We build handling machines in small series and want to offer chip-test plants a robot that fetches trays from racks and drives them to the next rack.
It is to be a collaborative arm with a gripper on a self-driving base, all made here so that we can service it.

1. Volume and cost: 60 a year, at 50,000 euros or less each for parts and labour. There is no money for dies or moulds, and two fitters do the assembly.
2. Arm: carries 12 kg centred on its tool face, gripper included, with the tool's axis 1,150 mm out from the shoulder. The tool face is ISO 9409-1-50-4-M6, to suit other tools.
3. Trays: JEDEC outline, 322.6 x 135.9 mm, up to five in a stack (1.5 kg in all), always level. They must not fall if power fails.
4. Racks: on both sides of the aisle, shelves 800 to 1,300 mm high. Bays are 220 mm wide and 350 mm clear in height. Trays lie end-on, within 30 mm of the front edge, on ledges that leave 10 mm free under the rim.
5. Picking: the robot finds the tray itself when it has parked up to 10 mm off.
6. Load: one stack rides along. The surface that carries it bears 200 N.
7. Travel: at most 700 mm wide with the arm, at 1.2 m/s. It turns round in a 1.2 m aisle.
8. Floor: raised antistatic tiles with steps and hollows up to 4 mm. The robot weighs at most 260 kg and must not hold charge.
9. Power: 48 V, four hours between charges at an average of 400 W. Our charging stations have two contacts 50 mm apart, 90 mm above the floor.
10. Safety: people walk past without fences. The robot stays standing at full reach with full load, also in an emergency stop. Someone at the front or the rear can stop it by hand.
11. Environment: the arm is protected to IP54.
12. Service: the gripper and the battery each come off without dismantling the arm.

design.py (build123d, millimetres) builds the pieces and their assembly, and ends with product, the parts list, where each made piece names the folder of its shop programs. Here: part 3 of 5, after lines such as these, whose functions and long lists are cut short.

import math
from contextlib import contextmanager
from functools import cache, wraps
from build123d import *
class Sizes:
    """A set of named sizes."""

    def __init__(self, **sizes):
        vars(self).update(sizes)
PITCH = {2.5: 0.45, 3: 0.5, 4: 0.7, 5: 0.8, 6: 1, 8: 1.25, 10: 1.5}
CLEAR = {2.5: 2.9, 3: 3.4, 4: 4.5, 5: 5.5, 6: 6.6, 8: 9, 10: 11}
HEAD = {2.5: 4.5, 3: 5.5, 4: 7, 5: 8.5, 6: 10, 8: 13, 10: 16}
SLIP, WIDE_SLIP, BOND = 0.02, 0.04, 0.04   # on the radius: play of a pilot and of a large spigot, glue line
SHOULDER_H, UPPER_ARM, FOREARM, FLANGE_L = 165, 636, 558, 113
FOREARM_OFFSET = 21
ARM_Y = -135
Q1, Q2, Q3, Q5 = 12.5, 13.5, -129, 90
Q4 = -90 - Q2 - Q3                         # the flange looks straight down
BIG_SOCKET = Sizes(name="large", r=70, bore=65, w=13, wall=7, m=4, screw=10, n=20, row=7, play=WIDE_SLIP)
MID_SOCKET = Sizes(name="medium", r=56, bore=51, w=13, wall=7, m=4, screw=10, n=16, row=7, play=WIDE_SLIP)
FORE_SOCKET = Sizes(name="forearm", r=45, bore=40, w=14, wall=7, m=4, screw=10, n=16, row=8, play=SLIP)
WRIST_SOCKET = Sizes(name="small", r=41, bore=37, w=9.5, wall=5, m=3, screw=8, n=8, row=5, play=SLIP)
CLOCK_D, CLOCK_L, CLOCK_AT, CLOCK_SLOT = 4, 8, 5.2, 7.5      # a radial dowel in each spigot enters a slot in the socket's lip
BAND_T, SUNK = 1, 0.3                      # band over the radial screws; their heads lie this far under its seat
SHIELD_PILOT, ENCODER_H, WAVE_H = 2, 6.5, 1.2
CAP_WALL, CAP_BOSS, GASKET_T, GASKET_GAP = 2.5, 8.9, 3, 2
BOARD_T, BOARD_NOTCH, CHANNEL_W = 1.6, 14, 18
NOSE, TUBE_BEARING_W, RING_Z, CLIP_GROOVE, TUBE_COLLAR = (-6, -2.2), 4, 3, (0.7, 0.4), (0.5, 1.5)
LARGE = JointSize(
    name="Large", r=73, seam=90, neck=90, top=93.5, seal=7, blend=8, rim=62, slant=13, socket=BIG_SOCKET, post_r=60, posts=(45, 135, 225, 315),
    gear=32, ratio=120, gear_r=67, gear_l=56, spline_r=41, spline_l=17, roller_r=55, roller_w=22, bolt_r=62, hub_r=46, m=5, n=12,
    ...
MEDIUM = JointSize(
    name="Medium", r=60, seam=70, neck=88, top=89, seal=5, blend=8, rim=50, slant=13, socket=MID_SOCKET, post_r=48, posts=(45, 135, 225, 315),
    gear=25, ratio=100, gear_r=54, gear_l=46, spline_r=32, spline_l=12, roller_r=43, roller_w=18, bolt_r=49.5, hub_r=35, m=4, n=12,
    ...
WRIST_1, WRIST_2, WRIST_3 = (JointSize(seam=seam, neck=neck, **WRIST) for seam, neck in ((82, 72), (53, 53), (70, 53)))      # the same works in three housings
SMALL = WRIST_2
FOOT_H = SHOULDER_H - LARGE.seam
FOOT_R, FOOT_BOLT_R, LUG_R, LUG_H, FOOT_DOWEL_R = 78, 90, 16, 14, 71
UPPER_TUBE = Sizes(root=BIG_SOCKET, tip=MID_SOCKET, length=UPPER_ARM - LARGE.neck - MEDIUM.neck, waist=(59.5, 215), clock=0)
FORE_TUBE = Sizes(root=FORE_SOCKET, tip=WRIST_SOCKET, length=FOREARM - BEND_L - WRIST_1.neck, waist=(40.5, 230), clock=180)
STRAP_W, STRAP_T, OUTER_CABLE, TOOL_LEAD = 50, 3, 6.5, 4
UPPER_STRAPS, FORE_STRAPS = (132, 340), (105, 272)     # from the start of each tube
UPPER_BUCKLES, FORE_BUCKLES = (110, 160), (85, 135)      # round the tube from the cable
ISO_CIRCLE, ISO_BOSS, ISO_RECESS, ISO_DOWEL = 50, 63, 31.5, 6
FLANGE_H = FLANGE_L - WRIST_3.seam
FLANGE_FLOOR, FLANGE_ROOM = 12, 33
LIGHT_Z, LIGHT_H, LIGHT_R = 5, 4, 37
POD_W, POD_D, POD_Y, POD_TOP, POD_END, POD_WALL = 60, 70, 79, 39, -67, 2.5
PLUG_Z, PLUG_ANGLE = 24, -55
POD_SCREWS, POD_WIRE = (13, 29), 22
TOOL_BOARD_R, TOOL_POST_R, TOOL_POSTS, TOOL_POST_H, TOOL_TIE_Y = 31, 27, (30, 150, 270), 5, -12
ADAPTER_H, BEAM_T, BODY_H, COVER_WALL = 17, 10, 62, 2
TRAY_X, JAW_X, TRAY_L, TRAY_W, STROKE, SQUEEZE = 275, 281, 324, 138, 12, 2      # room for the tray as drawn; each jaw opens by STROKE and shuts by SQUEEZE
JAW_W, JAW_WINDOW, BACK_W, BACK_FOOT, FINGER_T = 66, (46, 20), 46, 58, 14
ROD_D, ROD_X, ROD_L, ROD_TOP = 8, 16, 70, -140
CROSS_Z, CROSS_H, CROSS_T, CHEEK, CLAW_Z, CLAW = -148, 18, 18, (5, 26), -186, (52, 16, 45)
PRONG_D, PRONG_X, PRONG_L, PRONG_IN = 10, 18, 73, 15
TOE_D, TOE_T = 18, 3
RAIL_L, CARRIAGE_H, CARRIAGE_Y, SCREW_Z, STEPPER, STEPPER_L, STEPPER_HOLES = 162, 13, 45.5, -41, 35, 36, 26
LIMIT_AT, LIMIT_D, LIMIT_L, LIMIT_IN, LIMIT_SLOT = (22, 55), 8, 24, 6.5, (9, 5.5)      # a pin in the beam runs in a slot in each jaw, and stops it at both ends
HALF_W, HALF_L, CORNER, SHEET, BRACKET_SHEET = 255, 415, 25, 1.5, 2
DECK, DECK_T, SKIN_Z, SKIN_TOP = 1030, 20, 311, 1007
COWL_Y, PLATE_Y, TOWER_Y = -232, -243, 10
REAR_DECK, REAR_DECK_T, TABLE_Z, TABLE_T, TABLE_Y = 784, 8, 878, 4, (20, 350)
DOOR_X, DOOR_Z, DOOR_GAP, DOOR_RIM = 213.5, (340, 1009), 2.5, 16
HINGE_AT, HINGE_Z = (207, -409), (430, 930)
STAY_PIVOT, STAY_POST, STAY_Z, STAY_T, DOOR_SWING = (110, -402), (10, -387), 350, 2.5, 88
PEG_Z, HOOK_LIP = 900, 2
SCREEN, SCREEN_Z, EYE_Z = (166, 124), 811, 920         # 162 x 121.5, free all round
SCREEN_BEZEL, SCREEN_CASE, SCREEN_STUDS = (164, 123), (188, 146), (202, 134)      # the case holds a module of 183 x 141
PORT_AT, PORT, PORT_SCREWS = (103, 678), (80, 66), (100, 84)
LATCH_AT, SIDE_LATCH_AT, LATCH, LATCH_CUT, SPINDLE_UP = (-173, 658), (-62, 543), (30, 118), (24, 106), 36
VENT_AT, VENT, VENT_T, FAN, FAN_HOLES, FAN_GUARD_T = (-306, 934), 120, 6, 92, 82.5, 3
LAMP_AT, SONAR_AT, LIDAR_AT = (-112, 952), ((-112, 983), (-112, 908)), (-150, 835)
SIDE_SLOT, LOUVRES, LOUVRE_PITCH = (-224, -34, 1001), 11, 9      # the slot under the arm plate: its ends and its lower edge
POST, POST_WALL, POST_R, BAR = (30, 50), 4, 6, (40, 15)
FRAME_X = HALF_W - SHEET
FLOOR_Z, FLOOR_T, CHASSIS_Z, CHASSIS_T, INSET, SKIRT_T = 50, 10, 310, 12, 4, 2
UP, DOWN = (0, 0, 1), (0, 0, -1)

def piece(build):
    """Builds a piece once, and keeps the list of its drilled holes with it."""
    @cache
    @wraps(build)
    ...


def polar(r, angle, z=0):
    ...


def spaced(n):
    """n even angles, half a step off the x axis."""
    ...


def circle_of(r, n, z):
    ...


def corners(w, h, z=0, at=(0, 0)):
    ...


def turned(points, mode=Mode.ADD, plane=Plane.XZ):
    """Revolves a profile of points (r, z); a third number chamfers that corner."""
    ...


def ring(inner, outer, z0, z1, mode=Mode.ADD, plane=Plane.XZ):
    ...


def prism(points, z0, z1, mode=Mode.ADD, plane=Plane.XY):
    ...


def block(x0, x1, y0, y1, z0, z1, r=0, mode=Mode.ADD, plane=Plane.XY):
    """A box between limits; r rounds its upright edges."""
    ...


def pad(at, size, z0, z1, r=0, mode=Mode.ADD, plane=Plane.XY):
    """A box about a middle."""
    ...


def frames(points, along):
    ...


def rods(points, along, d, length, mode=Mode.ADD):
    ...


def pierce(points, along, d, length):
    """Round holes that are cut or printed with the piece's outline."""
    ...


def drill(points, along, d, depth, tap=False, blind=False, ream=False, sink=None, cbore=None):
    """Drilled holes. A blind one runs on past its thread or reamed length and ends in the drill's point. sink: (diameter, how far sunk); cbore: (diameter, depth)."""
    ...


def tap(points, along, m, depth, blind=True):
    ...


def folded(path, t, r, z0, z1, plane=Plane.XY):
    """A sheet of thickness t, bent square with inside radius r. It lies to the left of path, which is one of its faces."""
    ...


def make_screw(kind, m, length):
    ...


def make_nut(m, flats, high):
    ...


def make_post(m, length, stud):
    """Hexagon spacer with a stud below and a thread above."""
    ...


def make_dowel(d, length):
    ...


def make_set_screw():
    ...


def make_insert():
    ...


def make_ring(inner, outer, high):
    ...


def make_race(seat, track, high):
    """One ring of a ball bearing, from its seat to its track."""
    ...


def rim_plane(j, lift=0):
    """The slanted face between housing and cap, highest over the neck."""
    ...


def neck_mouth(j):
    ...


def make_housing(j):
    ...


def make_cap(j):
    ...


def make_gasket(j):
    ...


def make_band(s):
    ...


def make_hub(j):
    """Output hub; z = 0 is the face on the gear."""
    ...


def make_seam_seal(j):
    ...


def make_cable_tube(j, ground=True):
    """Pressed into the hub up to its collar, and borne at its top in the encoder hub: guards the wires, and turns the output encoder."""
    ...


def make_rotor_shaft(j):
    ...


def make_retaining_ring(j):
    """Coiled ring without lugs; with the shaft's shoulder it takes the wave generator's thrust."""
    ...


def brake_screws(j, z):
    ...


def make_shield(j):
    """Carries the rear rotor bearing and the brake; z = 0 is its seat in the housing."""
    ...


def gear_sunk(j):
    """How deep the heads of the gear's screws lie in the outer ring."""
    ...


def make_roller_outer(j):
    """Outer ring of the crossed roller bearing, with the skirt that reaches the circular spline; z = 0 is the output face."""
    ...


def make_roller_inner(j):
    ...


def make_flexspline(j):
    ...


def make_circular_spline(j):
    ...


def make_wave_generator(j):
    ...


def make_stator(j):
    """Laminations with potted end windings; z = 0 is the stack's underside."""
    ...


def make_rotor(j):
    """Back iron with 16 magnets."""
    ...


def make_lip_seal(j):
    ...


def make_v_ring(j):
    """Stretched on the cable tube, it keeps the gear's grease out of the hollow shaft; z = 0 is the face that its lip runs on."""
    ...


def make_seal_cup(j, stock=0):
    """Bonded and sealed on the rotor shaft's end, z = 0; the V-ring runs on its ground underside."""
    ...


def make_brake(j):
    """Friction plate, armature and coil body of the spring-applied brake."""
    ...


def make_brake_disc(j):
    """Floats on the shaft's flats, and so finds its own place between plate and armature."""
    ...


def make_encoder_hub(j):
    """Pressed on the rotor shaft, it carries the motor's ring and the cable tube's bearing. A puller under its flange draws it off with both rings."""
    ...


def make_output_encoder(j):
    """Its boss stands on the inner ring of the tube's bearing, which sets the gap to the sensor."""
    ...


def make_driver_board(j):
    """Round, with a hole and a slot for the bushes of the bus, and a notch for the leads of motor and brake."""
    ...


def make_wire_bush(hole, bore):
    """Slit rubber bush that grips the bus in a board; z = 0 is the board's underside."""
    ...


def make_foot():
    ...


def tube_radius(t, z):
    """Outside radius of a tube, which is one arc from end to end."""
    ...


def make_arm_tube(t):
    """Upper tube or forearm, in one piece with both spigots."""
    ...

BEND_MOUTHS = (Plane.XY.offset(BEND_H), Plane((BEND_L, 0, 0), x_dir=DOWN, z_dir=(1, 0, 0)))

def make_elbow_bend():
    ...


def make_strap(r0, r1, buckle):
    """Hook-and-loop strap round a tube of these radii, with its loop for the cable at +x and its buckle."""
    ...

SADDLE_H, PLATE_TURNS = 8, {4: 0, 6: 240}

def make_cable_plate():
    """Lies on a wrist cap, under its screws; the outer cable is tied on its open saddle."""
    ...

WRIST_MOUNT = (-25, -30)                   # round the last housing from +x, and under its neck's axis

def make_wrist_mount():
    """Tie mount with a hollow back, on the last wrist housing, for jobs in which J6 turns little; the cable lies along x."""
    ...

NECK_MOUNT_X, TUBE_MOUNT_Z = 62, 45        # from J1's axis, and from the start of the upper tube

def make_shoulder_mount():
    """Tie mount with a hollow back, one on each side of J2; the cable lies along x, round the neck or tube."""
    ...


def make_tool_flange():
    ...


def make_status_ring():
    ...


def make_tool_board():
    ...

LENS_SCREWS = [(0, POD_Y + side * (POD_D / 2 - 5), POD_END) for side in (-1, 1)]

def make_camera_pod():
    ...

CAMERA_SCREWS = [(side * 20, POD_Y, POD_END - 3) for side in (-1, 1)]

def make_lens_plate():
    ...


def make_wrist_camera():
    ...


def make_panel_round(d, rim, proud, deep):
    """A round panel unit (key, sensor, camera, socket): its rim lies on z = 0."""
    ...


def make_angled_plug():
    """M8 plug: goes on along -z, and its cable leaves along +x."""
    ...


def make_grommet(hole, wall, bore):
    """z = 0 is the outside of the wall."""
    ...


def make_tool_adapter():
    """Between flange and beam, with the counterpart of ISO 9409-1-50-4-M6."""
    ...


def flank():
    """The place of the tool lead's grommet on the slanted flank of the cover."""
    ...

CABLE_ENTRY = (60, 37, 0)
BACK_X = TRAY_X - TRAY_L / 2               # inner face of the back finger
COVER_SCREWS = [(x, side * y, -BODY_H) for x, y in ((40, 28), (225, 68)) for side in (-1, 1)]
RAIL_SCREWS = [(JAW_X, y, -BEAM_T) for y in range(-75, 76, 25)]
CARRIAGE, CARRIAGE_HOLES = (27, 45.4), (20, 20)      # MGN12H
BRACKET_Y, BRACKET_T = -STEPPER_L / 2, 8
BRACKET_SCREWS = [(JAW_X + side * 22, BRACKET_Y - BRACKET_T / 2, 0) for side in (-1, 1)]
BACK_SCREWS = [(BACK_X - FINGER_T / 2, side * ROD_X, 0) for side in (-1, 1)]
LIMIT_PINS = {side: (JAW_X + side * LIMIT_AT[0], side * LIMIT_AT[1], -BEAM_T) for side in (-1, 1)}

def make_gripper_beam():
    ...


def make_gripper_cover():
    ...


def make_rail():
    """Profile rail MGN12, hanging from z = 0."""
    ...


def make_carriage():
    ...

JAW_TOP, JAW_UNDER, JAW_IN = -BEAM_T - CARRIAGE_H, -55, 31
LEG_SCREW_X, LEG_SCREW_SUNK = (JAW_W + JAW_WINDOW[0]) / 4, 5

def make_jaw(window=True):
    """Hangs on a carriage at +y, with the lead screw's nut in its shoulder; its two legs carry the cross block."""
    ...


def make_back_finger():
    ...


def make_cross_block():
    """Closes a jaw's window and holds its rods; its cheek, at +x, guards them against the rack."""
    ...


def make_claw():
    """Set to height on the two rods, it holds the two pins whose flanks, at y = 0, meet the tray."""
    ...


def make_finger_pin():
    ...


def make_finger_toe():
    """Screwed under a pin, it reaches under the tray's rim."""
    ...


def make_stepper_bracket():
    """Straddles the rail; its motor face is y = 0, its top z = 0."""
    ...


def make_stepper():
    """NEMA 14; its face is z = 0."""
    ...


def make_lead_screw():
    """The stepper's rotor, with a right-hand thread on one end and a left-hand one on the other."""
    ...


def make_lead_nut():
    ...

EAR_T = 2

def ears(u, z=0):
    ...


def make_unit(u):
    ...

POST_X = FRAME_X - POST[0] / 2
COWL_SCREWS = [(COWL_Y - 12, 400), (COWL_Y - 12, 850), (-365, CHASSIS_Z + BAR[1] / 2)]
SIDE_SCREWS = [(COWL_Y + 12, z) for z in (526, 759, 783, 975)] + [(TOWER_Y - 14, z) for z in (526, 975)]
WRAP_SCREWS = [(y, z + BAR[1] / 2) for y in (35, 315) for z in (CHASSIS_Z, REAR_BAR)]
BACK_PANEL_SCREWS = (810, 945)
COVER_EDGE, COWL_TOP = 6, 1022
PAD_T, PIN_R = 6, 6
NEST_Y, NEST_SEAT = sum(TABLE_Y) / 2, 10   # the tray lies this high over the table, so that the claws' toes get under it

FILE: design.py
@piece
def make_nest_pin():
    """Its cone leads a tray in, its shank guides a stack of five, and its shoulder carries them."""
    with BuildPart() as part:
        turned([(0, 0), (14, 0, 0.5), (14, NEST_SEAT, 0.5), (PIN_R, NEST_SEAT), (PIN_R, 42), (2.5, 54), (0, 54)])
        tap([(0, 0, 0)], UP, 5, 10)
    return part.part


@piece
def make_tray_pad():
    with BuildPart() as part:
        block(-9, 42, -9, 9, 0, PAD_T, 3)
        drill([(0, 0, 0)], UP, CLEAR[5], PAD_T)
    return part.part


# ---------------------------------------------------------------- panels and their fittings

FRONT = Plane.XZ.offset(HALF_L)
CORNER_IN = CORNER - SHEET


def through_sides(places, d):
    pierce([(-HALF_W, y, z) for y, z in places], (1, 0, 0), d, 2 * HALF_W)


@piece
def make_cowl():
    with BuildPart() as part:
        folded([(-HALF_W, COWL_Y - 0.5), (-HALF_W, -HALF_L), (HALF_W, -HALF_L), (HALF_W, COWL_Y - 0.5)], SHEET, CORNER_IN, SKIN_Z, COWL_TOP)
        block(-HALF_W, HALF_W, PLATE_Y - 0.5, COWL_Y, SKIN_TOP, DECK, mode=Mode.SUBTRACT)
        block(-DOOR_X, DOOR_X, *DOOR_Z, -SHEET, 0, 2, Mode.SUBTRACT, FRONT)
        through_sides([VENT_AT], FAN - 4)
        through_sides([p[:2] for p in corners(FAN_HOLES, FAN_HOLES, 0, VENT_AT)], 4.8)
        through_sides(COWL_SCREWS, 5.5)
    return part.part


@piece
def make_door():
    x, low, high, back, bend = DOOR_X - DOOR_GAP, DOOR_Z[0] + DOOR_GAP, DOOR_Z[1] - DOOR_GAP, DOOR_RIM - HALF_L, 2 * SHEET
    with BuildPart() as part:
        folded([(back, high), (-HALF_L, high), (-HALF_L, low), (back, low)], SHEET, SHEET, bend + 1 - x, x, Plane.YZ)
        folded([(-x, back), (-x, -HALF_L), (10 - x, -HALF_L)], SHEET, SHEET, low + bend + 1, high - bend - 1)
        pad((0, SCREEN_Z), SCREEN, -SHEET, 0, 1, Mode.SUBTRACT, FRONT)
        pad(PORT_AT, PORT, -SHEET, 0, 10, Mode.SUBTRACT, FRONT)
        pad(LATCH_AT, LATCH_CUT, -SHEET, 0, 1, Mode.SUBTRACT, FRONT)
        pierce([(0, -HALF_L, EYE_Z)], (0, 1, 0), 16.2, SHEET)
        pierce([(u, -HALF_L, v) for u, v, _ in corners(*PORT_SCREWS, 0, PORT_AT)], (0, 1, 0), 3.6, SHEET)
        pierce([(u, -HALF_L, v) for u, v, *_ in corners(*SCREEN_STUDS, 0, (0, SCREEN_Z)) + STAY_STUDS], (0, 1, 0), 3, SHEET)
    return part.part


LIDAR_SCREWS, GUARD_SCREWS, GUARD = [(-20, -20), (20, 20), (-20, 20), (20, -20)], [(-22, 43), (22, 43)], (64, 58, 32)


@piece
def make_side_panel():
    """Lies across x, about x = 0."""
    with BuildPart() as part:
        block(COWL_Y + 0.5, TOWER_Y, SKIN_Z, SKIN_TOP, -SHEET / 2, SHEET / 2, 1, plane=Plane.YZ)
        block(*SIDE_SLOT, DECK, -SHEET, SHEET, 2, Mode.SUBTRACT, Plane.YZ)
        pad(SIDE_LATCH_AT, LATCH_CUT, -SHEET, SHEET, 1, Mode.SUBTRACT, Plane.YZ)
        through_sides(SIDE_SCREWS, 5.5)
        through_sides(SONAR_AT, 16.2)
        through_sides([LAMP_AT, LIDAR_AT], 16.2)
        through_sides([(LAMP_AT[0] + s * 35, LAMP_AT[1]) for s in (-1, 1)] + [(LIDAR_AT[0] + u, LIDAR_AT[1] + v) for u, v in LIDAR_SCREWS], 3.6)
        through_sides([(LIDAR_AT[0] + u, LIDAR_AT[1] + v) for u, v in GUARD_SCREWS], 3.6)
    return part.part


@piece
def make_panel_hook():
    """Welded on edge behind a side panel, which hangs by it until it is lifted; its origin is on the peg."""
    peg, back = HEAD[6] / 2, POST[0] / 2
    with BuildPart() as part:
        prism([(back, -15), (back, 16), (-13, 16, 3), (-13, peg - HOOK_LIP, 2), (0.5 - peg, peg - HOOK_LIP), (0.5 - peg, peg, 1), (peg + 0.5, peg, 3), (peg + 0.5, -15, 2)],
              -BRACKET_SHEET / 2, BRACKET_SHEET / 2, plane=Plane.XZ)
    return part.part


@piece
def make_back_panel():
    with BuildPart() as part:
        block(0.5 - FRAME_X, FRAME_X - 0.5, REAR_DECK - 6, DECK - DECK_T - 1, -TOWER_Y, SHEET - TOWER_Y, 1, plane=Plane.XZ)
        pierce([(s * POST_X, TOWER_Y, z) for s in (-1, 1) for z in BACK_PANEL_SCREWS], (0, -1, 0), 5.5, SHEET)
    return part.part


@piece
def make_rear_wrap():
    with BuildPart() as part:
        folded([(HALF_W, TOWER_Y + 1.5), (HALF_W, HALF_L), (-HALF_W, HALF_L), (-HALF_W, TOWER_Y + 1.5)], SHEET, CORNER_IN, SKIN_Z, REAR_DECK - REAR_DECK_T - 1)
        through_sides(WRAP_SCREWS, 5.5)
        with BuildSketch(Plane.XZ.offset(-HALF_L)):      # air outlet
            with Locations((0, 420)), GridLocations(110, 16, 3, 6):
                SlotOverall(90, 6)
        extrude(amount=SHEET, mode=Mode.SUBTRACT)
    return part.part


KEEPER_DEPTH, LATCH_BODY, CAM_T = SHEET + POST[0], 14, 3
CAM_DEPTH = KEEPER_DEPTH + 0.5             # the cam turns in freely behind a welded strike or post


@piece
def make_latch_housing():
    with BuildPart() as part:
        pad((0, 0), LATCH, 0, 2, 2)
        pad((0, 0), (LATCH_CUT[0] - 0.4, LATCH_CUT[1] - 0.4), -LATCH_BODY, 0, 2)
        pierce([(0, SPINDLE_UP, 2)], DOWN, 12.1, LATCH_BODY + 2)
        tap([(0, -20, -LATCH_BODY)], UP, 4, 8)
    return part.part


@piece
def make_latch_handle():
    with BuildPart() as part:
        block(-9, 9, -48, SPINDLE_UP + 10, 2.3, 6, 8)
        chamfer(part.edges().group_by(Axis.Z)[-1], 1.2)
        pad((0, SPINDLE_UP - 5), (18, 1), 5, 6, mode=Mode.SUBTRACT)      # seam between the lever and its knuckle
        pierce([(0, -30, 6)], DOWN, 11, 1)
        rods([(0, -30, 5)], UP, 9, 1)      # lock cylinder and its keyway
        pad((0, -30), (1.5, 6), 4, 6, mode=Mode.SUBTRACT)
        rods([(0, SPINDLE_UP, 3)], DOWN, 12, CAM_DEPTH + 3)
        rods([(0, SPINDLE_UP, -LATCH_BODY - 0.05)], DOWN, 16, 2)
        pad((0, SPINDLE_UP), (8, 8), 0.2 - CAM_DEPTH - CAM_T, -CAM_DEPTH, 1)
        tap([(0, SPINDLE_UP, 0.2 - CAM_DEPTH - CAM_T)], UP, 6, 12)
    return part.part


@piece
def make_latch_clamp():
    with BuildPart() as part:
        folded([(-14.5, -SHEET), (-14.5, -LATCH_BODY - 2), (14.5, -LATCH_BODY - 2), (14.5, -SHEET)], 1.5, 1.5, -12, 12, Plane.XZ)
        drill([(0, 0, -LATCH_BODY - 2)], UP, CLEAR[4], 1.5)
    return part.part


@piece
def make_latch_cam():
    with BuildPart() as part:
        block(-10, 42, -10, 10, -CAM_T, 0, 6)
        pad((0, 0), (8.2, 8.2), -CAM_T, 0, 0.5, Mode.SUBTRACT)
    return part.part


@piece
def make_door_strike():
    """The door shuts against its front, and the cam turns in behind it."""
    with BuildPart() as part:
        prism([(-14, SHEET), (-2, SHEET), (-2, DOOR_RIM), (14, DOOR_RIM), (14, KEEPER_DEPTH), (-14, KEEPER_DEPTH)], -20, 20)
    return part.part


HINGE_FACE = SHEET - HALF_L - HINGE_AT[1]


@piece
def make_hinge_leaf():
    """The fixed leaf of a concealed weld-on hinge, with the pin."""
    with BuildPart() as part:
        prism([(-3, 0), (3, 0), (3, 8), (10, 8), (10, HINGE_FACE), (21, HINGE_FACE), (21, 12, 4), (-3, 12, 4)], -25, 0)
        turned([(0, -25), (3.8, -25), (3.8, 0), (2, 0), (2, 25.1), (3.8, 25.1), (3.8, 27), (0, 27)])
    return part.part


@piece
def make_hinge_knuckle():
    with BuildPart() as part:
        block(-28, 0, HINGE_FACE, -1.5, 0.05, 25.05)
        rods([(0, 0, 0.05)], UP, 7.8, 25)
        pierce([(0, 0, 0)], UP, 4.08, 26)
    return part.part


def stay_reach(angle):
    """From the stay's pivot to its post, with the door open by angle."""
    return (Vector(*HINGE_AT) + (Vector(*STAY_PIVOT) - Vector(*HINGE_AT)).rotate(Axis.Z, angle) - Vector(*STAY_POST)).length


STAY_STUDS = [(STAY_PIVOT[0] + side * 12, STAY_Z + 17) for side in (-1, 1)]


@piece
def make_stay_bar():
    """The end of its slot stops the door before the skin meets the cowl."""
    near, far = stay_reach(0) - 3, stay_reach(DOOR_SWING)
    with BuildPart() as part:
        with BuildSketch():
            SlotCenterPoint((far / 2 + 1, 0), (0, 0), 14)
            SlotCenterPoint(((near + far) / 2, 0), (far, 0), 6.1, mode=Mode.SUBTRACT)
            Circle(3.04, mode=Mode.SUBTRACT)
        extrude(amount=STAY_T)
    return part.part


@piece
def make_stay_bracket():
    skin, top = SHEET - HALF_L - STAY_PIVOT[1], STAY_Z + STAY_T + 0.05
    with BuildPart() as part:
        folded([(skin, STAY_Z + 25), (skin, top), (8, top)], 2, 1, -20, 20, Plane.YZ)
        turned([(0, top + 3.5), (5, top + 3.5, 1), (5, top), (3, top), (3, STAY_Z - 0.05), (5, STAY_Z - 0.05), (5, STAY_Z - 2, 1), (0, STAY_Z - 2)])
        pierce([(x - STAY_PIVOT[0], skin, z) for x, z in STAY_STUDS], (0, 1, 0), 3.6, 2)
    return part.part


@piece
def make_stay_post():
    """Its sprung friction head bears on the bar."""
    top = STAY_Z + STAY_T + 0.02
    with BuildPart() as part:
        turned([(0, CHASSIS_Z), (10, CHASSIS_Z, 0.5), (10, STAY_Z - 0.02, 2), (3, STAY_Z - 0.02), (3, top), (8, top), (8, top + 6, 1), (0, top + 6)])
        tap([(0, 0, CHASSIS_Z)], UP, 8, 16)
    return part.part


@piece
def make_screen():
    """Open-frame monitor; z = 0 is the back of the door."""
    with BuildPart() as part:
        pad((0, 0), (SCREEN_STUDS[0] + 12, SCREEN_CASE[1]), -2, 0, 3)
        pad((0, 0), SCREEN_CASE, -28, -2, 3)
        pad((0, 0), SCREEN_BEZEL, -1, 0, mode=Mode.SUBTRACT)
        drill(corners(*SCREEN_STUDS), DOWN, 3.8, 2)
    return part.part


@piece
def make_port_plate():
    with BuildPart() as part:
        pad((0, 0), (PORT_SCREWS[0] + 12, PORT_SCREWS[1] + 12), -7, 0, 4)
        pad((0, 0), (PORT[0] + 4, PORT[1] + 4), -30, -7, 4)
        pad((0, 0), PORT, -4, 0, 10, Mode.SUBTRACT)
        for at, size in (((-23, 17), (14, 12)), ((-23, -4), (17, 8)), ((-23, -20), (15, 5)), ((19, 18), (16, 9)), ((19, 3), (16, 9))):      # RJ45, display, HDMI, two USB
            pad(at, size, -16, 0, mode=Mode.SUBTRACT)
            rods([(at[0] + side * 12.5, at[1], -4) for side in (-1, 1)], UP, 4, 1.2)      # the socket's screws
        pierce([(22, -22, 0)], DOWN, 7, 14)
        tap(corners(*PORT_SCREWS), DOWN, 3, 7, blind=False)
    return part.part


@piece
def make_vent():
    with BuildPart() as part:
        pad((0, 0), (VENT, VENT), 0, VENT_T, 3)
        for k in range(LOUVRES):
            y = LOUVRE_PITCH * (k - LOUVRES // 2)
            half = 36 if abs(y) > 32 else 48
            prism([(y - 1, 0), (y + 4, 0), (y + 1, VENT_T), (y - 4, VENT_T)], -half, half, Mode.SUBTRACT, Plane.YZ)
        tap(corners(FAN_HOLES, FAN_HOLES), UP, 4, VENT_T, blind=False)
    return part.part


@piece
def make_fan():
    with BuildPart() as part:
        pad((0, 0), (FAN, FAN), -25, 0, 5)
        ring(17, FAN / 2 - 2, -25, 0, Mode.SUBTRACT)
        with Locations((0, 0, -12.5)), PolarLocations(30, 7):
            Box(29, 20, 1.2, rotation=(50, 0, 0))
        drill(corners(FAN_HOLES, FAN_HOLES), DOWN, CLEAR[4], 25)
    return part.part


@piece
def make_finger_guard():
    with BuildPart() as part:
        pad((0, 0), (FAN, FAN), -FAN_GUARD_T, 0, 5)
        for r in (12, 20, 28, 36):
            ring(r, r + 6, -FAN_GUARD_T, 0, Mode.SUBTRACT)
        for size in ((FAN - 2, 2), (2, FAN - 2)):
            pad((0, 0), size, -FAN_GUARD_T, 0)
        drill(corners(FAN_HOLES, FAN_HOLES), DOWN, CLEAR[4], FAN_GUARD_T)
    return part.part


@piece
def make_side_lamp():
    with BuildPart() as part:
        pad((0, 0), (96, 24), 0, 8, 5)
        fillet(part.edges().group_by(Axis.Z)[-1], 3)
        pad((0, 0), (99, 27), 0, 2, 6)
        rods([(s * 41, 0, 8) for s in (-1, 1)], UP, 5, 0.8)      # the lens's screws
        rods([(0, 0, 0)], DOWN, 10, 5)
        tap([(s * 35, 0, 0) for s in (-1, 1)], UP, 3, 5.3)
    return part.part


@piece
def make_side_lidar():
    with BuildPart() as part:
        pad((0, 0), (74, 56), 0, 8, 3)
        turned([(0, 8), (26, 8), (26, 30), (24, 31), (23, 54, 2), (0, 54)])
        rods([(0, 0, 0)], DOWN, 10, 5)
        tap([(*p, 0) for p in LIDAR_SCREWS], UP, 3, 5.3)
    return part.part


@piece
def make_lidar_guard():
    w, out, up = GUARD
    with BuildPart() as part:
        folded([(0, out - 2), (up - 2, out - 2), (up - 2, 0), (up + 19, 0)], BRACKET_SHEET, 2, -w / 2, w / 2, Plane.YZ)
        with BuildSketch(Plane.XY.offset(out - 2)):
            Circle(w / 2)
            Rectangle(w, w, align=(Align.CENTER, Align.MIN), mode=Mode.SUBTRACT)
        extrude(amount=2)
        pierce([(*p, 0) for p in GUARD_SCREWS], UP, 3.6, 2)
        pierce(corners(36, 36, out - 2), UP, 4, 2)
    return part.part


# ---------------------------------------------------------------- copies, bodies and order of assembly

PIECES, SHAPES, PLACES, BODIES = {}, {}, {}, {"vehicle": []}
JOINS, JOINTS, LOOPS, COUPLES, DRIVES, STOPS, SPRINGS, WHEELS = [], [], [], [], [], [], [], []
STEPS = [[]]
HERE, FLIP = Location(), Rot(180, 0, 0)
WHITE, GREY, DARK, LIGHT, BLACK = "#f1f1f3 paint", "#8b8688 paint", "#3b3a3e paint", "#c9c9ce paint", "black plastic"
ALU, HUB_ALU, CAST, SHEET_ALU = "aluminium 6061-T6", "aluminium 7075-T6", "aluminium A356", "aluminium 5052-H32"
STEEL, DC01, SHAFT_STEEL, STAINLESS, POM = "mild steel S235", "steel DC01", "alloy steel 42CrMo4", "stainless steel 304", "acetal (POM)"


def xyz(v):
    return [round(c, 4) + 0.0 for c in v]


def spot(place, p=(0, 0, 0)):
    return xyz((place * Pos(*p)).position)


def way(place, w=UP):
    return [round(c, 7) + 0.0 for c in (place * Pos(*w)).position - place.position]


def threads(shape):
    return [{"male": False, "d": h["d"], "pitch": PITCH[h["d"]], "from": xyz(h["at"]), "to": xyz(Vector(h["at"]) + Vector(h["along"]) * h["depth"])} for h in shape.holes if h["tap"]]


def thread(male, d, pitch, z0, z1):
    return [{"male": male, "d": d, "pitch": pitch, "from": [0, 0, z0], "to": [0, 0, z1]}]


def made(name, shape, material, finish, folder=None, **more):
    SHAPES[name] = shape
    PIECES[name] = {"folder": folder or name.lower().replace(" ", "_"), "material": material, "finish": finish, **more}
    if threads(shape):
        PIECES[name]["threads"] = threads(shape)
    return name


def bought(name, shape, title, material=None, finish=None, grams=None, also=(), **more):
    SHAPES[name] = shape
    facts = {"bought": title, "material": material, "finish": finish, "grams": grams, "threads": threads(shape) + list(also), **more}
    PIECES[name] = {key: value for key, value in facts.items() if value}
    return name


def copy(name, body, place=HERE):
    PLACES.setdefault(name, []).append(place)
    BODIES.setdefault(body, []).append(f"{name}-{len(PLACES[name])}")
    return BODIES[body][-1]


def place_of(name):
    kind, _, number = name.rpartition("-")
    return PLACES[kind][int(number) - 1]


def step(copies, come_from, travel):
    STEPS[-1].append({"put": list(copies), "from": come_from, "travel": travel} if any("put" in s for s in STEPS[-1]) else {"put": list(copies)})


def put(name, body, place=HERE, come_from=UP, travel=60, join=None, to=(), in_place=None):
    """One copy and its step; come_from is in the copy's own frame."""
    this = copy(name, body, place)
    if in_place:
        STEPS[-1].append({"put": [this], "in_place": in_place})
    else:
        step([this], way(place, come_from), travel)
    JOINS.extend([this, other, join] for other in ([to] if isinstance(to, str) else to))
    return this

def put_all(name, body, places, travel, come_from=UP):
    """Several copies; those that come from the same side share a step."""
    sides = {}
    for place in places:
        sides.setdefault(tuple(way(place, come_from)), []).append(copy(name, body, place))
    for side, copies in sides.items():
        step(copies, list(side), travel)
    return [c for copies in sides.values() for c in copies]


@contextmanager
def group(name, come_from, travel, offset=None):
    """What is built aside; with offset, it comes in this far off its place, and is then pushed home."""
    STEPS.append([])
    yield
    steps = STEPS.pop()
    STEPS[-1].append({"group": name, "steps": steps})
    if offset:
        STEPS[-1].append({"put": ["@" + name], "path": [list(offset), [travel * c for c in come_from]]})
    else:
        step(["@" + name], list(come_from), travel)


def screws(kind, m, length, body, place, points, heads=UP, well=0, in_plastic=False):
    """Screws whose heads bear at points, and look toward heads; well: how deep they lie."""
    standard, title = {"cap": ("ISO4762", "Cap screw"), "button": ("ISO7380", "Button screw"), "sunk": ("ISO10642", "Countersunk screw")}[kind]
    locked = not in_plastic and (kind == "sunk" or m >= 4 and length <= 2 * m)      # short screws stretch too little to keep their preload
    name = bought(f"{title} M{m}x{length}" + ", thread lock" * locked, make_screw(standard, m, length), f"{standard} M{m}x{length}")
    return put_all(name, body, [place * f for f in frames(points, heads)], length + well + 2)


def lock_nuts(body, places):
    put_all(bought("Lock nut M3", make_nut(3, 5.5, 4), "ISO10511 M3"), body, places, 10)


def posts(m, length, stud, body, place, points):
    """Hexagon spacers, ordered to length."""
    name = bought(f"Spacer M{m}x{length:g}", make_post(m, length, stud), f"hexagon spacer M{m} x {length:g}, male-female, stud {stud:g}", "stainless steel 303", "steel", also=thread(True, m, PITCH[m], 0, -stud))
    return put_all(name, body, [place * Pos(*p) for p in points], stud + 2)


def dowel(length, body, place, into, d=6):
    return put(bought(f"Dowel {d}x{length}", make_dowel(d, length), f"ISO2338 {d}x{length}"), body, place, UP, length, "press", into)


def clock(s, body, mouth, spigot):
    """The dowel that lets a spigot into its socket one way only."""
    dowel(CLOCK_L, body, mouth * Pos(s.r - BAND_T - 0.5 - CLOCK_L, 0, -CLOCK_AT) * Rot(0, 90, 0), spigot, CLOCK_D)


def close_socket(s, body, mouth, colour):
    """The radial screws of a socket, and the band over them."""
    screws("sunk", s.m, s.screw, body, mouth, circle_of(s.r - BAND_T - SUNK, s.n, -s.row), [polar(1, a) for a in spaced(s.n)])
    band = made(f"{colour} band {s.name}", make_band(s), "silicone", "black rubber" if colour == "Black" else "#d8d8dc plastic", folder=f"{s.name}_band")
    put(band, body, mouth, in_place="opened")      # a closed ring, stretched over the joint into its groove


# ---------------------------------------------------------------- the arm's frames

TURRET = Pos(0, ARM_Y, DECK + SHOULDER_H) * Rot(0, 0, Q1)
UPPER = TURRET * Rot(90, 0, 0) * Rot(0, 0, 90 + Q2)
FORE = UPPER * Pos(UPPER_ARM, 0, FOREARM_OFFSET) * Rot(0, 0, Q3)
WRIST_FRAME = FORE * Pos(FOREARM, 0, WRIST_1.seam + WRIST_2.neck) * Rot(0, 0, Q4)
FOOT_AT = Pos(0, ARM_Y, DECK)
HOUSING = {1: TURRET * Rot(0, 0, -90), 2: UPPER * Pos(0, 0, LARGE.neck + LARGE.seam), 4: FORE * Pos(FOREARM, 0, 0) * Rot(0, 180, 0),
           5: WRIST_FRAME * Plane((0, 0, 0), x_dir=DOWN, z_dir=(-1, 0, 0)).location}
HOUSING[3] = HOUSING[2] * Pos(UPPER_ARM, 0, 0) * Rot(0, 0, 180)
HOUSING[6] = WRIST_FRAME * Pos(WRIST_2.seam + WRIST_3.neck, 0, 0) * Rot(-Q5, 0, 0) * Rot(0, 0, 180)
FLANGE_AT = HOUSING[6] * Pos(0, 0, -FLANGE_L) * Rot(0, 0, 180 - Q1)
TOOL = FLANGE_AT * Pos(0, 0, -ADAPTER_H)
SIZE = {1: LARGE, 2: LARGE, 3: MEDIUM, 4: WRIST_1, 5: WRIST_2, 6: WRIST_3}
LINKS = ["vehicle", "turret", "upper arm", "forearm", "wrist 1", "wrist 2", "tool"]
# The ranges are the arm's own. Its controller ends them, and keeps the links off the vehicle: J2 is used to about 105 degrees from upright
AXES = {1: ("J1 base", 270, Q1), 2: ("J2 shoulder", 180, Q2), 3: ("J3 elbow", 166, Q3), 4: ("J4 wrist", 180, -Q4), 5: ("J5 wrist", 180, -Q5), 6: ("J6 tool", 270, -Q1)}
MODULE, FINGERS, STRAPS = {}, {}, []


def neck(n):
    return HOUSING[n] * neck_mouth(SIZE[n]).location


def fit_joint(n, mouth):
    """Builds joint n aside, and brings its hub or its neck to the arm. mouth: the socket that takes its hub."""
    j, at, (axis, limit, posed) = SIZE[n], HOUSING[n], AXES[n]
    case, out = (LINKS[n], LINKS[n - 1]) if n < 3 else (LINKS[n - 1], LINKS[n])
    rotor, size = f"J{n} rotor", j.name
    level, hub_at = lambda z: at * Pos(0, 0, z), mouth * Pos(0, 0, j.seal)
    gear_g, stator_g, rotor_g, brake_g = j.grams
    gear = f"strain wave reducer unit size {j.gear}, {j.ratio}:1, hollow, with crossed roller output bearing on a {2 * j.roller_r} mm circle"
    motor = f"frameless servo motor {2 * j.stator_r:g} x {j.stack_l}, 48 V {j.watts} W, {j.motor_nm} N m"
    brake = f"spring-applied brake 48 V, {j.brake_nm} N m, sliding disc for two flats"
    listed = j.bearing != "6806"
    bearing = (f"BEARING {j.bearing}",) if listed else ("ball bearing 6806-2RS, 30 x 42 x 7", "bearing steel 100Cr6", "steel", 12)
    inner = bought(f"Bearing {j.bearing} inner ring", make_race(j.shaft_r, j.race_r, j.bearing_w), *bearing)
    outer = bought(f"Bearing {j.bearing} outer ring", make_race(j.bearing_r, j.race_r + (0.25 if listed else 0.04), j.bearing_w), *bearing)
    with group(f"J{n}", way(at) if n < 3 else way(at, (-1, 0, 0)), 40):
        housing = put(made(f"{size} housing" if n < 4 else f"Wrist {n - 3} housing", make_housing(j), CAST, GREY), case, at)
        stator = put(bought(f"{size} motor stator", make_stator(j), motor, "electrical steel M270-35A", "copper", stator_g), case, level(j.stack), UP, 100, "glue", housing)
        put(bought(f"{size} lip seal", make_lip_seal(j), f"rotary shaft seal {2 * j.shaft_r:g} x {2 * j.bearing_r:g} x {j.lip_seal}", "rubber NBR", "black rubber"), case, level(j.web), DOWN, 70, "press", housing)
        with group(rotor, way(at), 130):
            shaft = put(made(f"{size} rotor shaft", make_rotor_shaft(j), SHAFT_STEEL, "steel"), rotor, level(j.gear_seat))
            magnets = put(bought(f"{size} motor rotor", make_rotor(j), motor, "steel C45", "blackened steel", rotor_g), rotor, level(j.stack), UP, 70, "glue", shaft)
            for z, side in ((j.front, DOWN), (j.rear, UP)):
                pair = [copy(inner, rotor, level(z)), copy(outer, case, level(z))]
                step(pair, way(at, side), 40)
                JOINS.append([pair[0], shaft, "press"])
        # The wave spring holds the rotor on its front bearing against the wave generator's thrust. It is drawn as the ring that it fills when fitted
        put(bought(f"{size} wave spring", make_ring(j.bearing_r - 2, j.bearing_r - 0.2, WAVE_H), f"wave spring for a {2 * j.bearing_r:g} bore, free height 2.2, {j.preload} N at {WAVE_H}", "spring steel", "steel", flexible=True), case, level(j.rear + j.bearing_w))
        shield = put(made(f"{size} bearing shield", make_shield(j), ALU, "aluminium"), case, level(j.shield), UP, 80)
        length = j.shield_t + SHIELD_PILOT
        put(bought(f"{size} lead bush", make_ring(j.lead_d / 2 - 0.5, j.lead_d / 2 - BOND, length), f"insulating bush {j.lead_d:g} x {j.lead_d - 1:g} x {length}", "PA6", "white plastic"),
            case, at * Pos(-j.lead_r, 0, j.rear), UP, 60, "glue", shield)
        lower = posts(3, j.board - j.brake, 14, case, at, [polar(j.post_r, a, j.brake) for a in j.posts])
        pair = [copy(bought(f"{size} brake", make_brake(j), brake, "steel C45", "blackened steel", round(0.9 * brake_g)), case, level(j.brake)),
                copy(bought(f"{size} brake disc", make_brake_disc(j), brake, "steel C45", "steel", round(0.1 * brake_g)), rotor, level(j.brake))]
        step(pair, way(at), 60)
        screws("button", 3, j.brake_screw, case, at, brake_screws(j, j.brake + j.brake_l))
        with group(f"J{n} encoder hub", way(at), 40):      # pressed on while the shaft stands on an anvil
            nose = put(made(f"{size} encoder hub", make_encoder_hub(j), HUB_ALU, "aluminium"), rotor, level(j.encoder))
            thin = (f"ball bearing {j.tube_bearing}-ZZ, {2 * j.tube_r:g} x {2 * j.tube_bearing_r:g} x {TUBE_BEARING_W}", "bearing steel 100Cr6", "steel", round(j.tube_r / 4, 1))
            rings = [copy(bought(f"Bearing {j.tube_bearing} {which} ring", make_ring(r0, r1, TUBE_BEARING_W), *thin), body, level(j.encoder + RING_Z - TUBE_BEARING_W))
                     for which, r0, r1, body in (("outer", j.tube_r + 1.34, j.tube_bearing_r, rotor), ("inner", j.tube_r, j.tube_r + 1.3, out))]
            step(rings, way(at), 10)
            JOINS.append([rings[0], nose, "press"])
            put(bought(f"{size} motor encoder ring", make_ring(j.tube_r + 8, j.tube_r + 11, ENCODER_H - RING_Z), f"magnetic encoder ring, 16 poles, bore {2 * j.tube_r + 16:g}", "stainless steel 430", "dark grey plastic"),
                rotor, level(j.encoder + RING_Z), UP, 10, "glue", nose)
        JOINS.append([nose, shaft, "press"])
        unit = [copy(bought(f"{size} {title}", shape, gear, "bearing steel 100Cr6", "steel", round(share * gear_g)), body, place) for title, shape, share, body, place in (
            ("crossed roller outer ring", make_roller_outer(j), 0.25, case, level(j.end)), ("crossed roller inner ring", make_roller_inner(j), 0.33, out, hub_at),
            ("circular spline", make_circular_spline(j), 0.26, case, level(j.end)), ("flexspline", make_flexspline(j), 0.04, out, hub_at),
            ("wave generator", make_wave_generator(j), 0.12, rotor, level(j.end)))]
        step(unit, way(at, DOWN), 70)
        JOINS.append([unit[4], shaft, "press"])      # by a sleeve through the output ring's bore, with the shaft still on the anvil
        put(bought(f"{size} retaining ring", make_retaining_ring(j), f"coiled retaining ring for a {2 * j.drive_r:g} shaft", "spring steel", "steel", flexible=True), rotor, level(j.gear_seat), DOWN, j.gear_l, "snap", shaft)
        if j.cupped:
            put(made(f"{size} seal cup", make_seal_cup(j), SHAFT_STEEL, "steel"), rotor, level(j.tail), DOWN, j.gear_l, "glue", shaft)
        screws("cap", j.m, j.gear_screw, case, at, circle_of(j.bolt_r, j.n, j.end + gear_sunk(j)), DOWN)
        with group(f"J{n} hub", way(at, DOWN), 160):
            hub = put(made(f"{size} output hub", make_hub(j), HUB_ALU, "aluminium"), out, hub_at)
            tube = put(made(f"{size} cable tube", make_cable_tube(j), STAINLESS, "steel"), out, hub_at, DOWN, 160, "press", hub)
            put(bought(f"{size} V-ring", make_v_ring(j), f"V-ring seal for a {2 * j.tube_r:g} shaft", "rubber NBR", "black rubber"), out, level(j.lip_face), UP, 120, "press", tube)
            put(bought(f"{size} seam seal", make_seam_seal(j), f"axial face seal ring {2 * j.socket.r - 4} x {j.seal}", "rubber NBR", "black rubber"), out, hub_at, DOWN, 30, "glue", hub)
            clock(j.socket, out, mouth, hub)
        screws("cap", j.m, j.hub_screw, out, hub_at, circle_of(j.hub_r, j.n, -j.hub_t), DOWN)
        put(bought(f"{size} output encoder ring", make_output_encoder(j), f"absolute magnetic encoder ring, two multipole nonius tracks, 18 bit, bore {2 * j.tube_r:g}", "stainless steel 430", "dark grey plastic"),
            out, level(j.encoder), UP, 40, "press", tube)
        board = put(made(f"{size} driver board", make_driver_board(j), "FR4", "green plastic"), case, level(j.board))
        upper = posts(3, round(j.boss - j.board - BOARD_T, 1), 6, case, at, [polar(j.post_r, a, j.board + BOARD_T) for a in j.posts])
    MODULE[n] = Sizes(housing=housing, stator=stator, brake=pair[0], board=board, lower=lower, upper=upper, hub=hub, tube=tube, case=case)
    JOINTS.append({"name": axis, "type": "hinge", "on": LINKS[n - 1], "moves": LINKS[n], "at": spot(level(j.end)), "axis": way(at), "range": [-limit - posed, limit - posed]})
    JOINTS.append({"name": rotor, "type": "hinge", "on": case, "moves": rotor, "at": spot(level(j.stack)), "axis": way(at)})
    COUPLES.append({"follows": rotor, "drive": axis, "ratio": j.ratio if n < 3 else -j.ratio, "between": [unit[4], unit[3]], "unit": True})
    DRIVES.append({"joint": axis, "by": [stator, magnets], "rated": j.rated, "peak": j.peak, "speed": j.speed, "brake": True})


def fit_tube(name, t, body, root, tip, bus):
    with group(name.lower(), way(root), 30):
        tube = put(made(name, make_arm_tube(t), CAST, "aluminium"), body, root)
        clock(t.root, body, root, tube)
        clock(t.tip, body, tip, tube)
        seat = Plane((-math.sqrt((t.tip.bore - t.tip.wall) ** 2 - (CLIP_BASE[1] / 2) ** 2), 0, -2.5), x_dir=DOWN, z_dir=X).location
        clip = bought(f"Cable clip {BUS_D[bus]:.0f}", make_cable_clip(BUS_D[bus]), f"locking cable clip for bonding, bore {BUS_D[bus]}", "PA6", "white plastic")
        MOUNTS[name] = put(clip, body, tip * seat, X, 25, "glue", tube)


def fit_arm():
    """The foot, then joints and tubes outward."""
    for s in (-1, 1):
        dowel(16, "vehicle", FOOT_AT * Pos(s * FOOT_DOWEL_R, 0, -9), "Arm plate-1")
    put(made("Foot", make_foot(), CAST, LIGHT), "vehicle", FOOT_AT)
    screws("cap", 10, 30, "vehicle", FOOT_AT, circle_of(FOOT_BOLT_R, 4, LUG_H))
    fit_joint(1, FOOT_AT * Pos(0, 0, FOOT_H))
    close_socket(BIG_SOCKET, "vehicle", FOOT_AT * Pos(0, 0, FOOT_H), "Silver")
    fit_joint(2, neck(1))
    close_socket(BIG_SOCKET, "turret", neck(1), "Silver")
    fit_tube("Upper tube", UPPER_TUBE, "upper arm", neck(2), neck(3), 3)
    close_socket(BIG_SOCKET, "upper arm", neck(2), "Black")
    mouths = [FORE * mouth.location for mouth in BEND_MOUTHS]
    fit_joint(3, mouths[0])
    close_socket(MID_SOCKET, "upper arm", neck(3), "Black")
    put(made("Elbow bend", make_elbow_bend(), CAST, LIGHT), "forearm", FORE, DOWN, 30)
    close_socket(MID_SOCKET, "forearm", mouths[0], "Silver")
    fit_tube("Forearm tube", FORE_TUBE, "forearm", mouths[1], neck(4), 4)
    close_socket(FORE_SOCKET, "forearm", mouths[1], "Black")
    fit_joint(4, neck(5))
    close_socket(WRIST_SOCKET, "forearm", neck(4), "Black")
    fit_joint(5, neck(6))
    close_socket(WRIST_SOCKET, "wrist 1", neck(5), "Silver")
    fit_joint(6, FLANGE_AT * Pos(0, 0, FLANGE_H))
    close_socket(WRIST_SOCKET, "wrist 2", neck(6), "Silver")


TOOL_SOCKET_AT = FLANGE_AT * Plane(polar(WRIST_SOCKET.r, PLUG_ANGLE, PLUG_Z), x_dir=DOWN, z_dir=polar(1, PLUG_ANGLE)).location


def fit_flange():
    """Tool flange with its board, status ring, socket and camera."""
    at = FLANGE_AT
    with group("flange", way(at, DOWN), 30):
        flange = put(made("Tool flange", make_tool_flange(), ALU, LIGHT), "tool", at)
        put(bought("Status ring", make_status_ring(), "LED status ring 24 V 0.5 W, 82 x 74 x 4", "PC", "#dfe8f5 plastic"), "tool", at * Pos(0, 0, LIGHT_Z), DOWN, 20, "glue", flange)
        put(bought("Tool socket", make_panel_round(8 - 2 * SLIP, 10, 4, 9), "M8 panel socket, 4 pins, for potting, with leads", "brass C360", "steel"), "tool", TOOL_SOCKET_AT, UP, 20, "glue", flange)
        spots = [polar(TOOL_POST_R, a, FLANGE_FLOOR) for a in TOOL_POSTS]
        put_all(bought("Board sleeve", make_ring(1.7, 3, TOOL_POST_H), "spacer sleeve 3.4 x 6 x 5", ALU, "aluminium"), "tool", [at * Pos(*p) for p in spots], 40)
        put(made("Tool board", make_tool_board(), "FR4", "green plastic"), "tool", at * Pos(0, 0, FLANGE_FLOOR + TOOL_POST_H))
        screws("cap", 3, 12, "tool", at * Pos(0, 0, TOOL_POST_H + BOARD_T), spots)
        put(bought("Flange grommet", make_ring(2, 3.6, 7), "rubber sleeve grommet for a 7 hole, bore 4", "rubber", "black rubber"), "tool",
            at * frames([(0, FLANGE_ROOM, POD_WIRE)], (0, 1, 0))[0], UP, 15, "press", flange)
        with group("pod", way(at, (0, 1, 0)), 30):
            pod = put(made("Camera pod", make_camera_pod(), "PA12", LIGHT), "tool", at)
            for p in LENS_SCREWS:
                put(bought("Insert M3", make_insert(), "INSERT M3x4"), "tool", at * Pos(*p) * FLIP, UP, 10, "press", pod)      # knurled, and set hot
        screws("cap", 3, 16, "tool", at, [(0, 53, z) for z in POD_SCREWS], (0, 1, 0))
        put(bought("Teach button", make_panel_round(11.9, 15, 3, 9), "sealed push button 12 mm, 24 V, with leads", "PA6", "grey plastic"), "tool",
            at * frames([(0, POD_Y + POD_D / 2, -15)], (0, 1, 0))[0], UP, 20, "glue", pod)
        with group("camera", way(at, DOWN), 50):
            put(made("Lens plate", make_lens_plate(), "PA12", DARK), "tool", at)
            put(bought("Wrist camera", make_wrist_camera(), "colour camera 5 MP autofocus with ring light and GMSL2 coax link at 3 Gbit/s, 24 V 4 W", ALU, BLACK, 95), "tool", at * Pos(0, POD_Y, POD_END))
            screws("button", 3, 8, "tool", at, CAMERA_SCREWS, DOWN)
        screws("button", 3, 8, "tool", at * Pos(0, 0, -3), LENS_SCREWS, DOWN)
    close_socket(WRIST_SOCKET, "tool", at * Pos(0, 0, FLANGE_H), "Silver")


def strap_places():
    tubes = ((UPPER_TUBE, neck(2) * Rot(0, 0, 60), zip(UPPER_STRAPS, UPPER_BUCKLES), "upper arm", "Upper tube-1"),
             (FORE_TUBE, FORE * BEND_MOUTHS[1].location * Rot(0, 0, -25), zip(FORE_STRAPS, FORE_BUCKLES), "forearm", "Forearm tube-1"))
    return [(root * Pos(0, 0, z), round(tube_radius(t, z), 1), round(tube_radius(t, z + STRAP_W), 1), buckle, body, tube) for t, root, places, body, tube in tubes for z, buckle in places]


# The bus that passes each joint's shaft and neck, and how thick each bus is
BUS_AT = {1: (1, 2), 2: (2, 3), 3: (4, 3), 4: (5, 4), 5: (6, 5), 6: (7, 6)}
BUS_D = {1: 5.8, 2: 5.8, 3: 5.8, 4: 4.4, 5: 4.4, 6: 4.4, 7: 2.7}
BUSHES = {}


def fit_bushes(n):
    j = SIZE[n]
    for side, x, bus in zip(("shaft", "neck"), (0, j.neck_bush), BUS_AT[n]):
        name = bought(f"Wire bush {j.bush_d}x{BUS_D[bus]:.0f}", make_wire_bush(j.bush_d, BUS_D[bus]), f"slit strain relief grommet for a {j.bush_d} hole, bore {BUS_D[bus]}", "rubber", "black rubber")
        BUSHES[n, side] = put(name, MODULE[n].case, HOUSING[n] * Pos(x, 0, j.board), UP, 8, "snap", MODULE[n].board)


def fit_caps():
    for n, j in SIZE.items():
        at, body = HOUSING[n], MODULE[n].case
        fit_bushes(n)
        put(made(f"{j.name} cap gasket", make_gasket(j), "foam", "black rubber"), body, at * rim_plane(j).location, way(rim_plane(j).location.inverse()), 60, "glue", MODULE[n].housing)
        MODULE[n].cap = put(made(f"{j.name} cap", make_cap(j), "PA12", DARK), body, at)
        if n not in PLATE_TURNS:
            screws("cap", 3, 8, body, at, [polar(j.post_r, a, j.boss + 3) for a in j.posts], UP, CAP_BOSS)
        else:
            put(made("Cable plate", make_cable_plate(), "PA12", "white plastic"), body, at * Pos(0, 0, j.top) * Rot(0, 0, PLATE_TURNS[n]), UP, 20)
            screws("cap", 3, 18, body, at, [polar(j.post_r, a, j.top + 4) for a in j.posts])


def fit_straps():
    out = Vector(polar(1, WRIST_MOUNT[0]))
    seat = Plane(HOUSING[6].position + out * SMALL.r + Vector(0, 0, WRIST_MOUNT[1]), x_dir=DOWN, z_dir=out).location
    put(bought("Wrist tie mount", make_wrist_mount(), "self-adhesive cable tie mount 28 x 16 for round housings", "PA6", "white plastic"), "wrist 2", seat, UP, 10, "glue", MODULE[6].housing)
    mount = bought("Shoulder tie mount", make_shoulder_mount(), "self-adhesive cable tie mount 22 x 12 for round housings", "PA6", "#8b8688 plastic")
    put(mount, "turret", HOUSING[1] * Plane((NECK_MOUNT_X, -BIG_SOCKET.r, 0), x_dir=UP, z_dir=NEG_Y).location, UP, 10, "glue", MODULE[1].housing)
    r = tube_radius(UPPER_TUBE, TUBE_MOUNT_Z)
    taper = (tube_radius(UPPER_TUBE, TUBE_MOUNT_Z - 1) - tube_radius(UPPER_TUBE, TUBE_MOUNT_Z + 1)) / 2
    put(mount, "upper arm", HOUSING[2] * Plane((LARGE.neck + TUBE_MOUNT_Z, 0, -r), x_dir=Y, z_dir=(taper, 0, -1)).location, UP, 10, "glue", "Upper tube-1")
    for place, r0, r1, buckle, body, tube in strap_places():
        size = round(r0 + r1)
        strap = bought(f"Cable strap {size}", make_strap(r0, r1, buckle), f"hook-and-loop cable strap 50 wide for a {size} mm tube", "fabric", "black fabric", 30)
        STRAPS.append(put(strap, body, place, join="tie", to=tube, in_place="wound"))      # laid round the tube and closed on itself


def fit_rods(body, place, holder):
    """The two rods of a finger, bonded with retaining compound; y = 0 of place is the face toward the tray."""
    for s in (-1, 1):
        put(bought("Finger rod", make_dowel(ROD_D, ROD_L), f"ground shaft {ROD_D} h6 x {ROD_L}", "stainless steel 420", "steel"), body,
            place * Pos(s * ROD_X, FINGER_T / 2, ROD_TOP - ROD_L), DOWN, 30, "glue", holder)


def fit_cross_block(body, place, turn):
    with group(f"{body} cross block", way(place, DOWN), 20):
        at = place * Pos(0, FINGER_T / 2, CROSS_Z) * Rot(0, 0, turn) * Pos(0, -FINGER_T / 2, 0)
        fit_rods(body, place, put(made("Cross block", make_cross_block(), ALU, "#c4c4c6 paint"), body, at))
    screws("cap", 4, 20, body, place, [(s * LEG_SCREW_X, FINGER_T / 2, CROSS_Z - CROSS_H + LEG_SCREW_SUNK) for s in (-1, 1)], DOWN, CHEEK[1])


def fit_claw(body, place):
    with group(f"{body} claw", way(place, DOWN), 40):
        claw = put(made("Finger claw", make_claw(), ALU, "#c4c4c6 paint"), body, place * Pos(0, 0, CLAW_Z))
        for s in (-1, 1):      # bonded with retaining compound, with both toes on a flat plate
            tip = place * Pos(s * PRONG_X, PRONG_D / 2, CLAW_Z - CLAW[2] + PRONG_IN - PRONG_L)
            put(made("Finger pin", make_finger_pin(), ALU, "aluminium"), body, tip, DOWN, 20, "glue", claw)
            put(made("Finger toe", make_finger_toe(), STAINLESS, "steel"), body, tip, DOWN, 10)
            screws("sunk", 3, 8, body, tip, [(0, 0, SUNK - TOE_T)], DOWN)
    ends = [(s * (ROD_X + ROD_D / 2 + 5), FINGER_T / 2, CLAW_Z - 14) for s in (-1, 1)]
    put_all(bought("Set screw M4x5, thread lock", make_set_screw(), "ISO4026 M4x5"), body, [place * f for f in frames(ends, [(-1, 0, 0), (1, 0, 0)])], 10)


def fit_gripper():
    at, jaws = TOOL, {1: "far jaw", -1: "near jaw"}
    guide, drive = "profile rail MGN12 x 162 with two MGN12H carriages", "closed-loop stepper NEMA 14 24 V 0.18 N m with encoder, driver and right- and left-hand lead screw Tr6x1 with nuts"
    with group("gripper", way(at, DOWN), 20):
        beam = put(made("Gripper beam", make_gripper_beam(), ALU, "#e4e4e6 paint"), "tool", at)
        fit_round("Gripper socket", "M12 panel socket, 4 pins, with leads", "tool", at * Pos(*CABLE_ENTRY), 6, 14, BEAM_T)
        adapter = put(made("Tool adapter", make_tool_adapter(), ALU, LIGHT), "tool", at, UP, 20)
        dowel(28, "tool", at * Pos(ISO_CIRCLE / 2, 0, -5), adapter)
        limits = {s: dowel(LIMIT_L, "tool", at * Pos(0, 0, LIMIT_IN) * Pos(*p) * Rot(180, 0, 0), beam, LIMIT_D) for s, p in LIMIT_PINS.items()}
        rail = at * Pos(JAW_X, 0, -BEAM_T)
        put(bought("Jaw rail", make_rail(), guide, "bearing steel 100Cr6", "steel", 104), "tool", rail, DOWN, 20)
        screws("cap", 3, 8, "tool", at * Pos(0, 0, -3.5), RAIL_SCREWS, DOWN)
        for s, body in jaws.items():      # pushed on from their transport rails
            put(bought("Jaw carriage", make_carriage(), guide, "bearing steel 100Cr6", "steel", 54), body, rail * Pos(0, s * CARRIAGE_Y, 0), (0, s, 0), 62)
        with group("jaw drive", way(at, DOWN), 30):
            put(made("Stepper bracket", make_stepper_bracket(), ALU, "aluminium"), "tool", at * Pos(JAW_X, BRACKET_Y, -BEAM_T))
            face = at * Pos(JAW_X, BRACKET_Y, SCREW_Z) * Rot(90, 0, 0)
            middle = at * Pos(JAW_X, 0, SCREW_Z)
            motor = [copy(bought("Jaw motor", make_stepper(), drive, "steel C45", "blackened steel", 210), "tool", face),
                     copy(bought("Lead screw", make_lead_screw(), drive, "stainless steel 303", "steel", 45), "lead screw", middle * Rot(90, 0, 0))]
            step(motor, way(at, (0, 1, 0)), 70)
            screws("button", 3, 12, "tool", face, corners(STEPPER_HOLES, STEPPER_HOLES, BRACKET_T))
            for s, body in jaws.items():
                place = at * Pos(JAW_X, 0, 0) * Rot(0, 0, 90 - 90 * s)
                with group(body, way(place, (0, 1, 0)), 50):
                    jaw = put(made("Jaw", make_jaw(), ALU, "#c4c4c6 paint"), body, place)
                    nut = put(bought("Lead nut", make_lead_nut(), drive, "phosphor bronze", "brass", 9), body, place * Pos(0, JAW_IN, SCREW_Z) * Rot(90, 0, 0), UP, 25, "glue", jaw)
                FINGERS[body] = place * Pos(0, TRAY_W / 2, 0)
                JOINTS.append({"name": body, "type": "slide", "on": "tool", "moves": body, "at": spot(rail, (0, s * CARRIAGE_Y, -5)), "axis": way(place, (0, 1, 0)), "range": [-SQUEEZE, STROKE]})
                STOPS.extend({"joint": body, "at": end, "between": [jaw, limits[s]]} for end in (-SQUEEZE, STROKE))      # the drive finds its zero on the open stop
                COUPLES.append({"follows": "lead screw", "drive": body, "ratio": 360, "between": [motor[1], nut], "unit": True} if s > 0 else
                               {"follows": body, "drive": "lead screw", "ratio": 1 / 360, "between": [nut, motor[1]], "unit": True})
        for s, body in jaws.items():
            screws("cap", 3, 35, body, at, corners(*CARRIAGE_HOLES, JAW_UNDER, (JAW_X, s * CARRIAGE_Y)), DOWN)
        with group("back finger", way(at, DOWN), 20):
            place = FINGERS["tool"] = at * Pos(BACK_X, 0, 0) * Rot(0, 0, 90)
            fit_rods("tool", place, put(made("Back finger", make_back_finger(), ALU, "#c4c4c6 paint"), "tool", place))
        screws("cap", 4, 12, "tool", at * Pos(0, 0, -4.5), BRACKET_SCREWS)
        screws("cap", 5, 16, "tool", at * Pos(0, 0, -5.5), BACK_SCREWS)
        with group("gripper cover", way(at, DOWN), 220):
            cover = put(made("Gripper cover", make_gripper_cover(), "PA12", "#e4e4e6 paint"), "tool", at)
            put(bought("Cover grommet", make_grommet(16, COVER_WALL, TOOL_LEAD), f"rubber grommet for a 16 hole, bore {TOOL_LEAD}", "rubber", "black rubber"), "tool", at * flank().location, UP, 15, "snap", cover)
        screws("cap", 3, 8, "tool", at * Pos(0, 0, BODY_H - BEAM_T - 3), COVER_SCREWS, DOWN, BODY_H)
        for s, body in jaws.items():
            fit_cross_block(body, FINGERS[body], 90 - 90 * s)
        for body, place in FINGERS.items():
            fit_claw(body, place)
    screws("cap", 6, 35, "tool", at, circle_of(ISO_CIRCLE / 2, 4, -BEAM_T), DOWN, BODY_H - BEAM_T)      # these and two plugs take the whole gripper off
    put(bought("Tool plug", make_angled_plug(), "M8 angled plug, 4 pins", "PA6", BLACK), "tool", TOOL_SOCKET_AT * Pos(0, 0, 1), UP, 15, "press", "Tool socket-1")      # held by its M8 x 1 coupling nut
    JOINTS.append({"name": "lead screw", "type": "hinge", "on": "tool", "moves": "lead screw", "at": spot(middle), "axis": way(at, (0, 1, 0))})
    DRIVES.append({"joint": "far jaw", "by": motor, "rated": 80, "peak": 140, "speed": 15, "brake": False})


def fit_unit(name, u, title, finish, grams, place, rail=None):
    this = put(bought(name, make_unit(u), title, "PC" if rail else ALU, finish, grams), "vehicle", place, UP, 40, "snap", rail or ())
    if u.on == "ears":
        screws("cap", 4, 8, "vehicle", place, ears(u, EAR_T))
    UNITS[name] = u
    return this


UNITS = {}
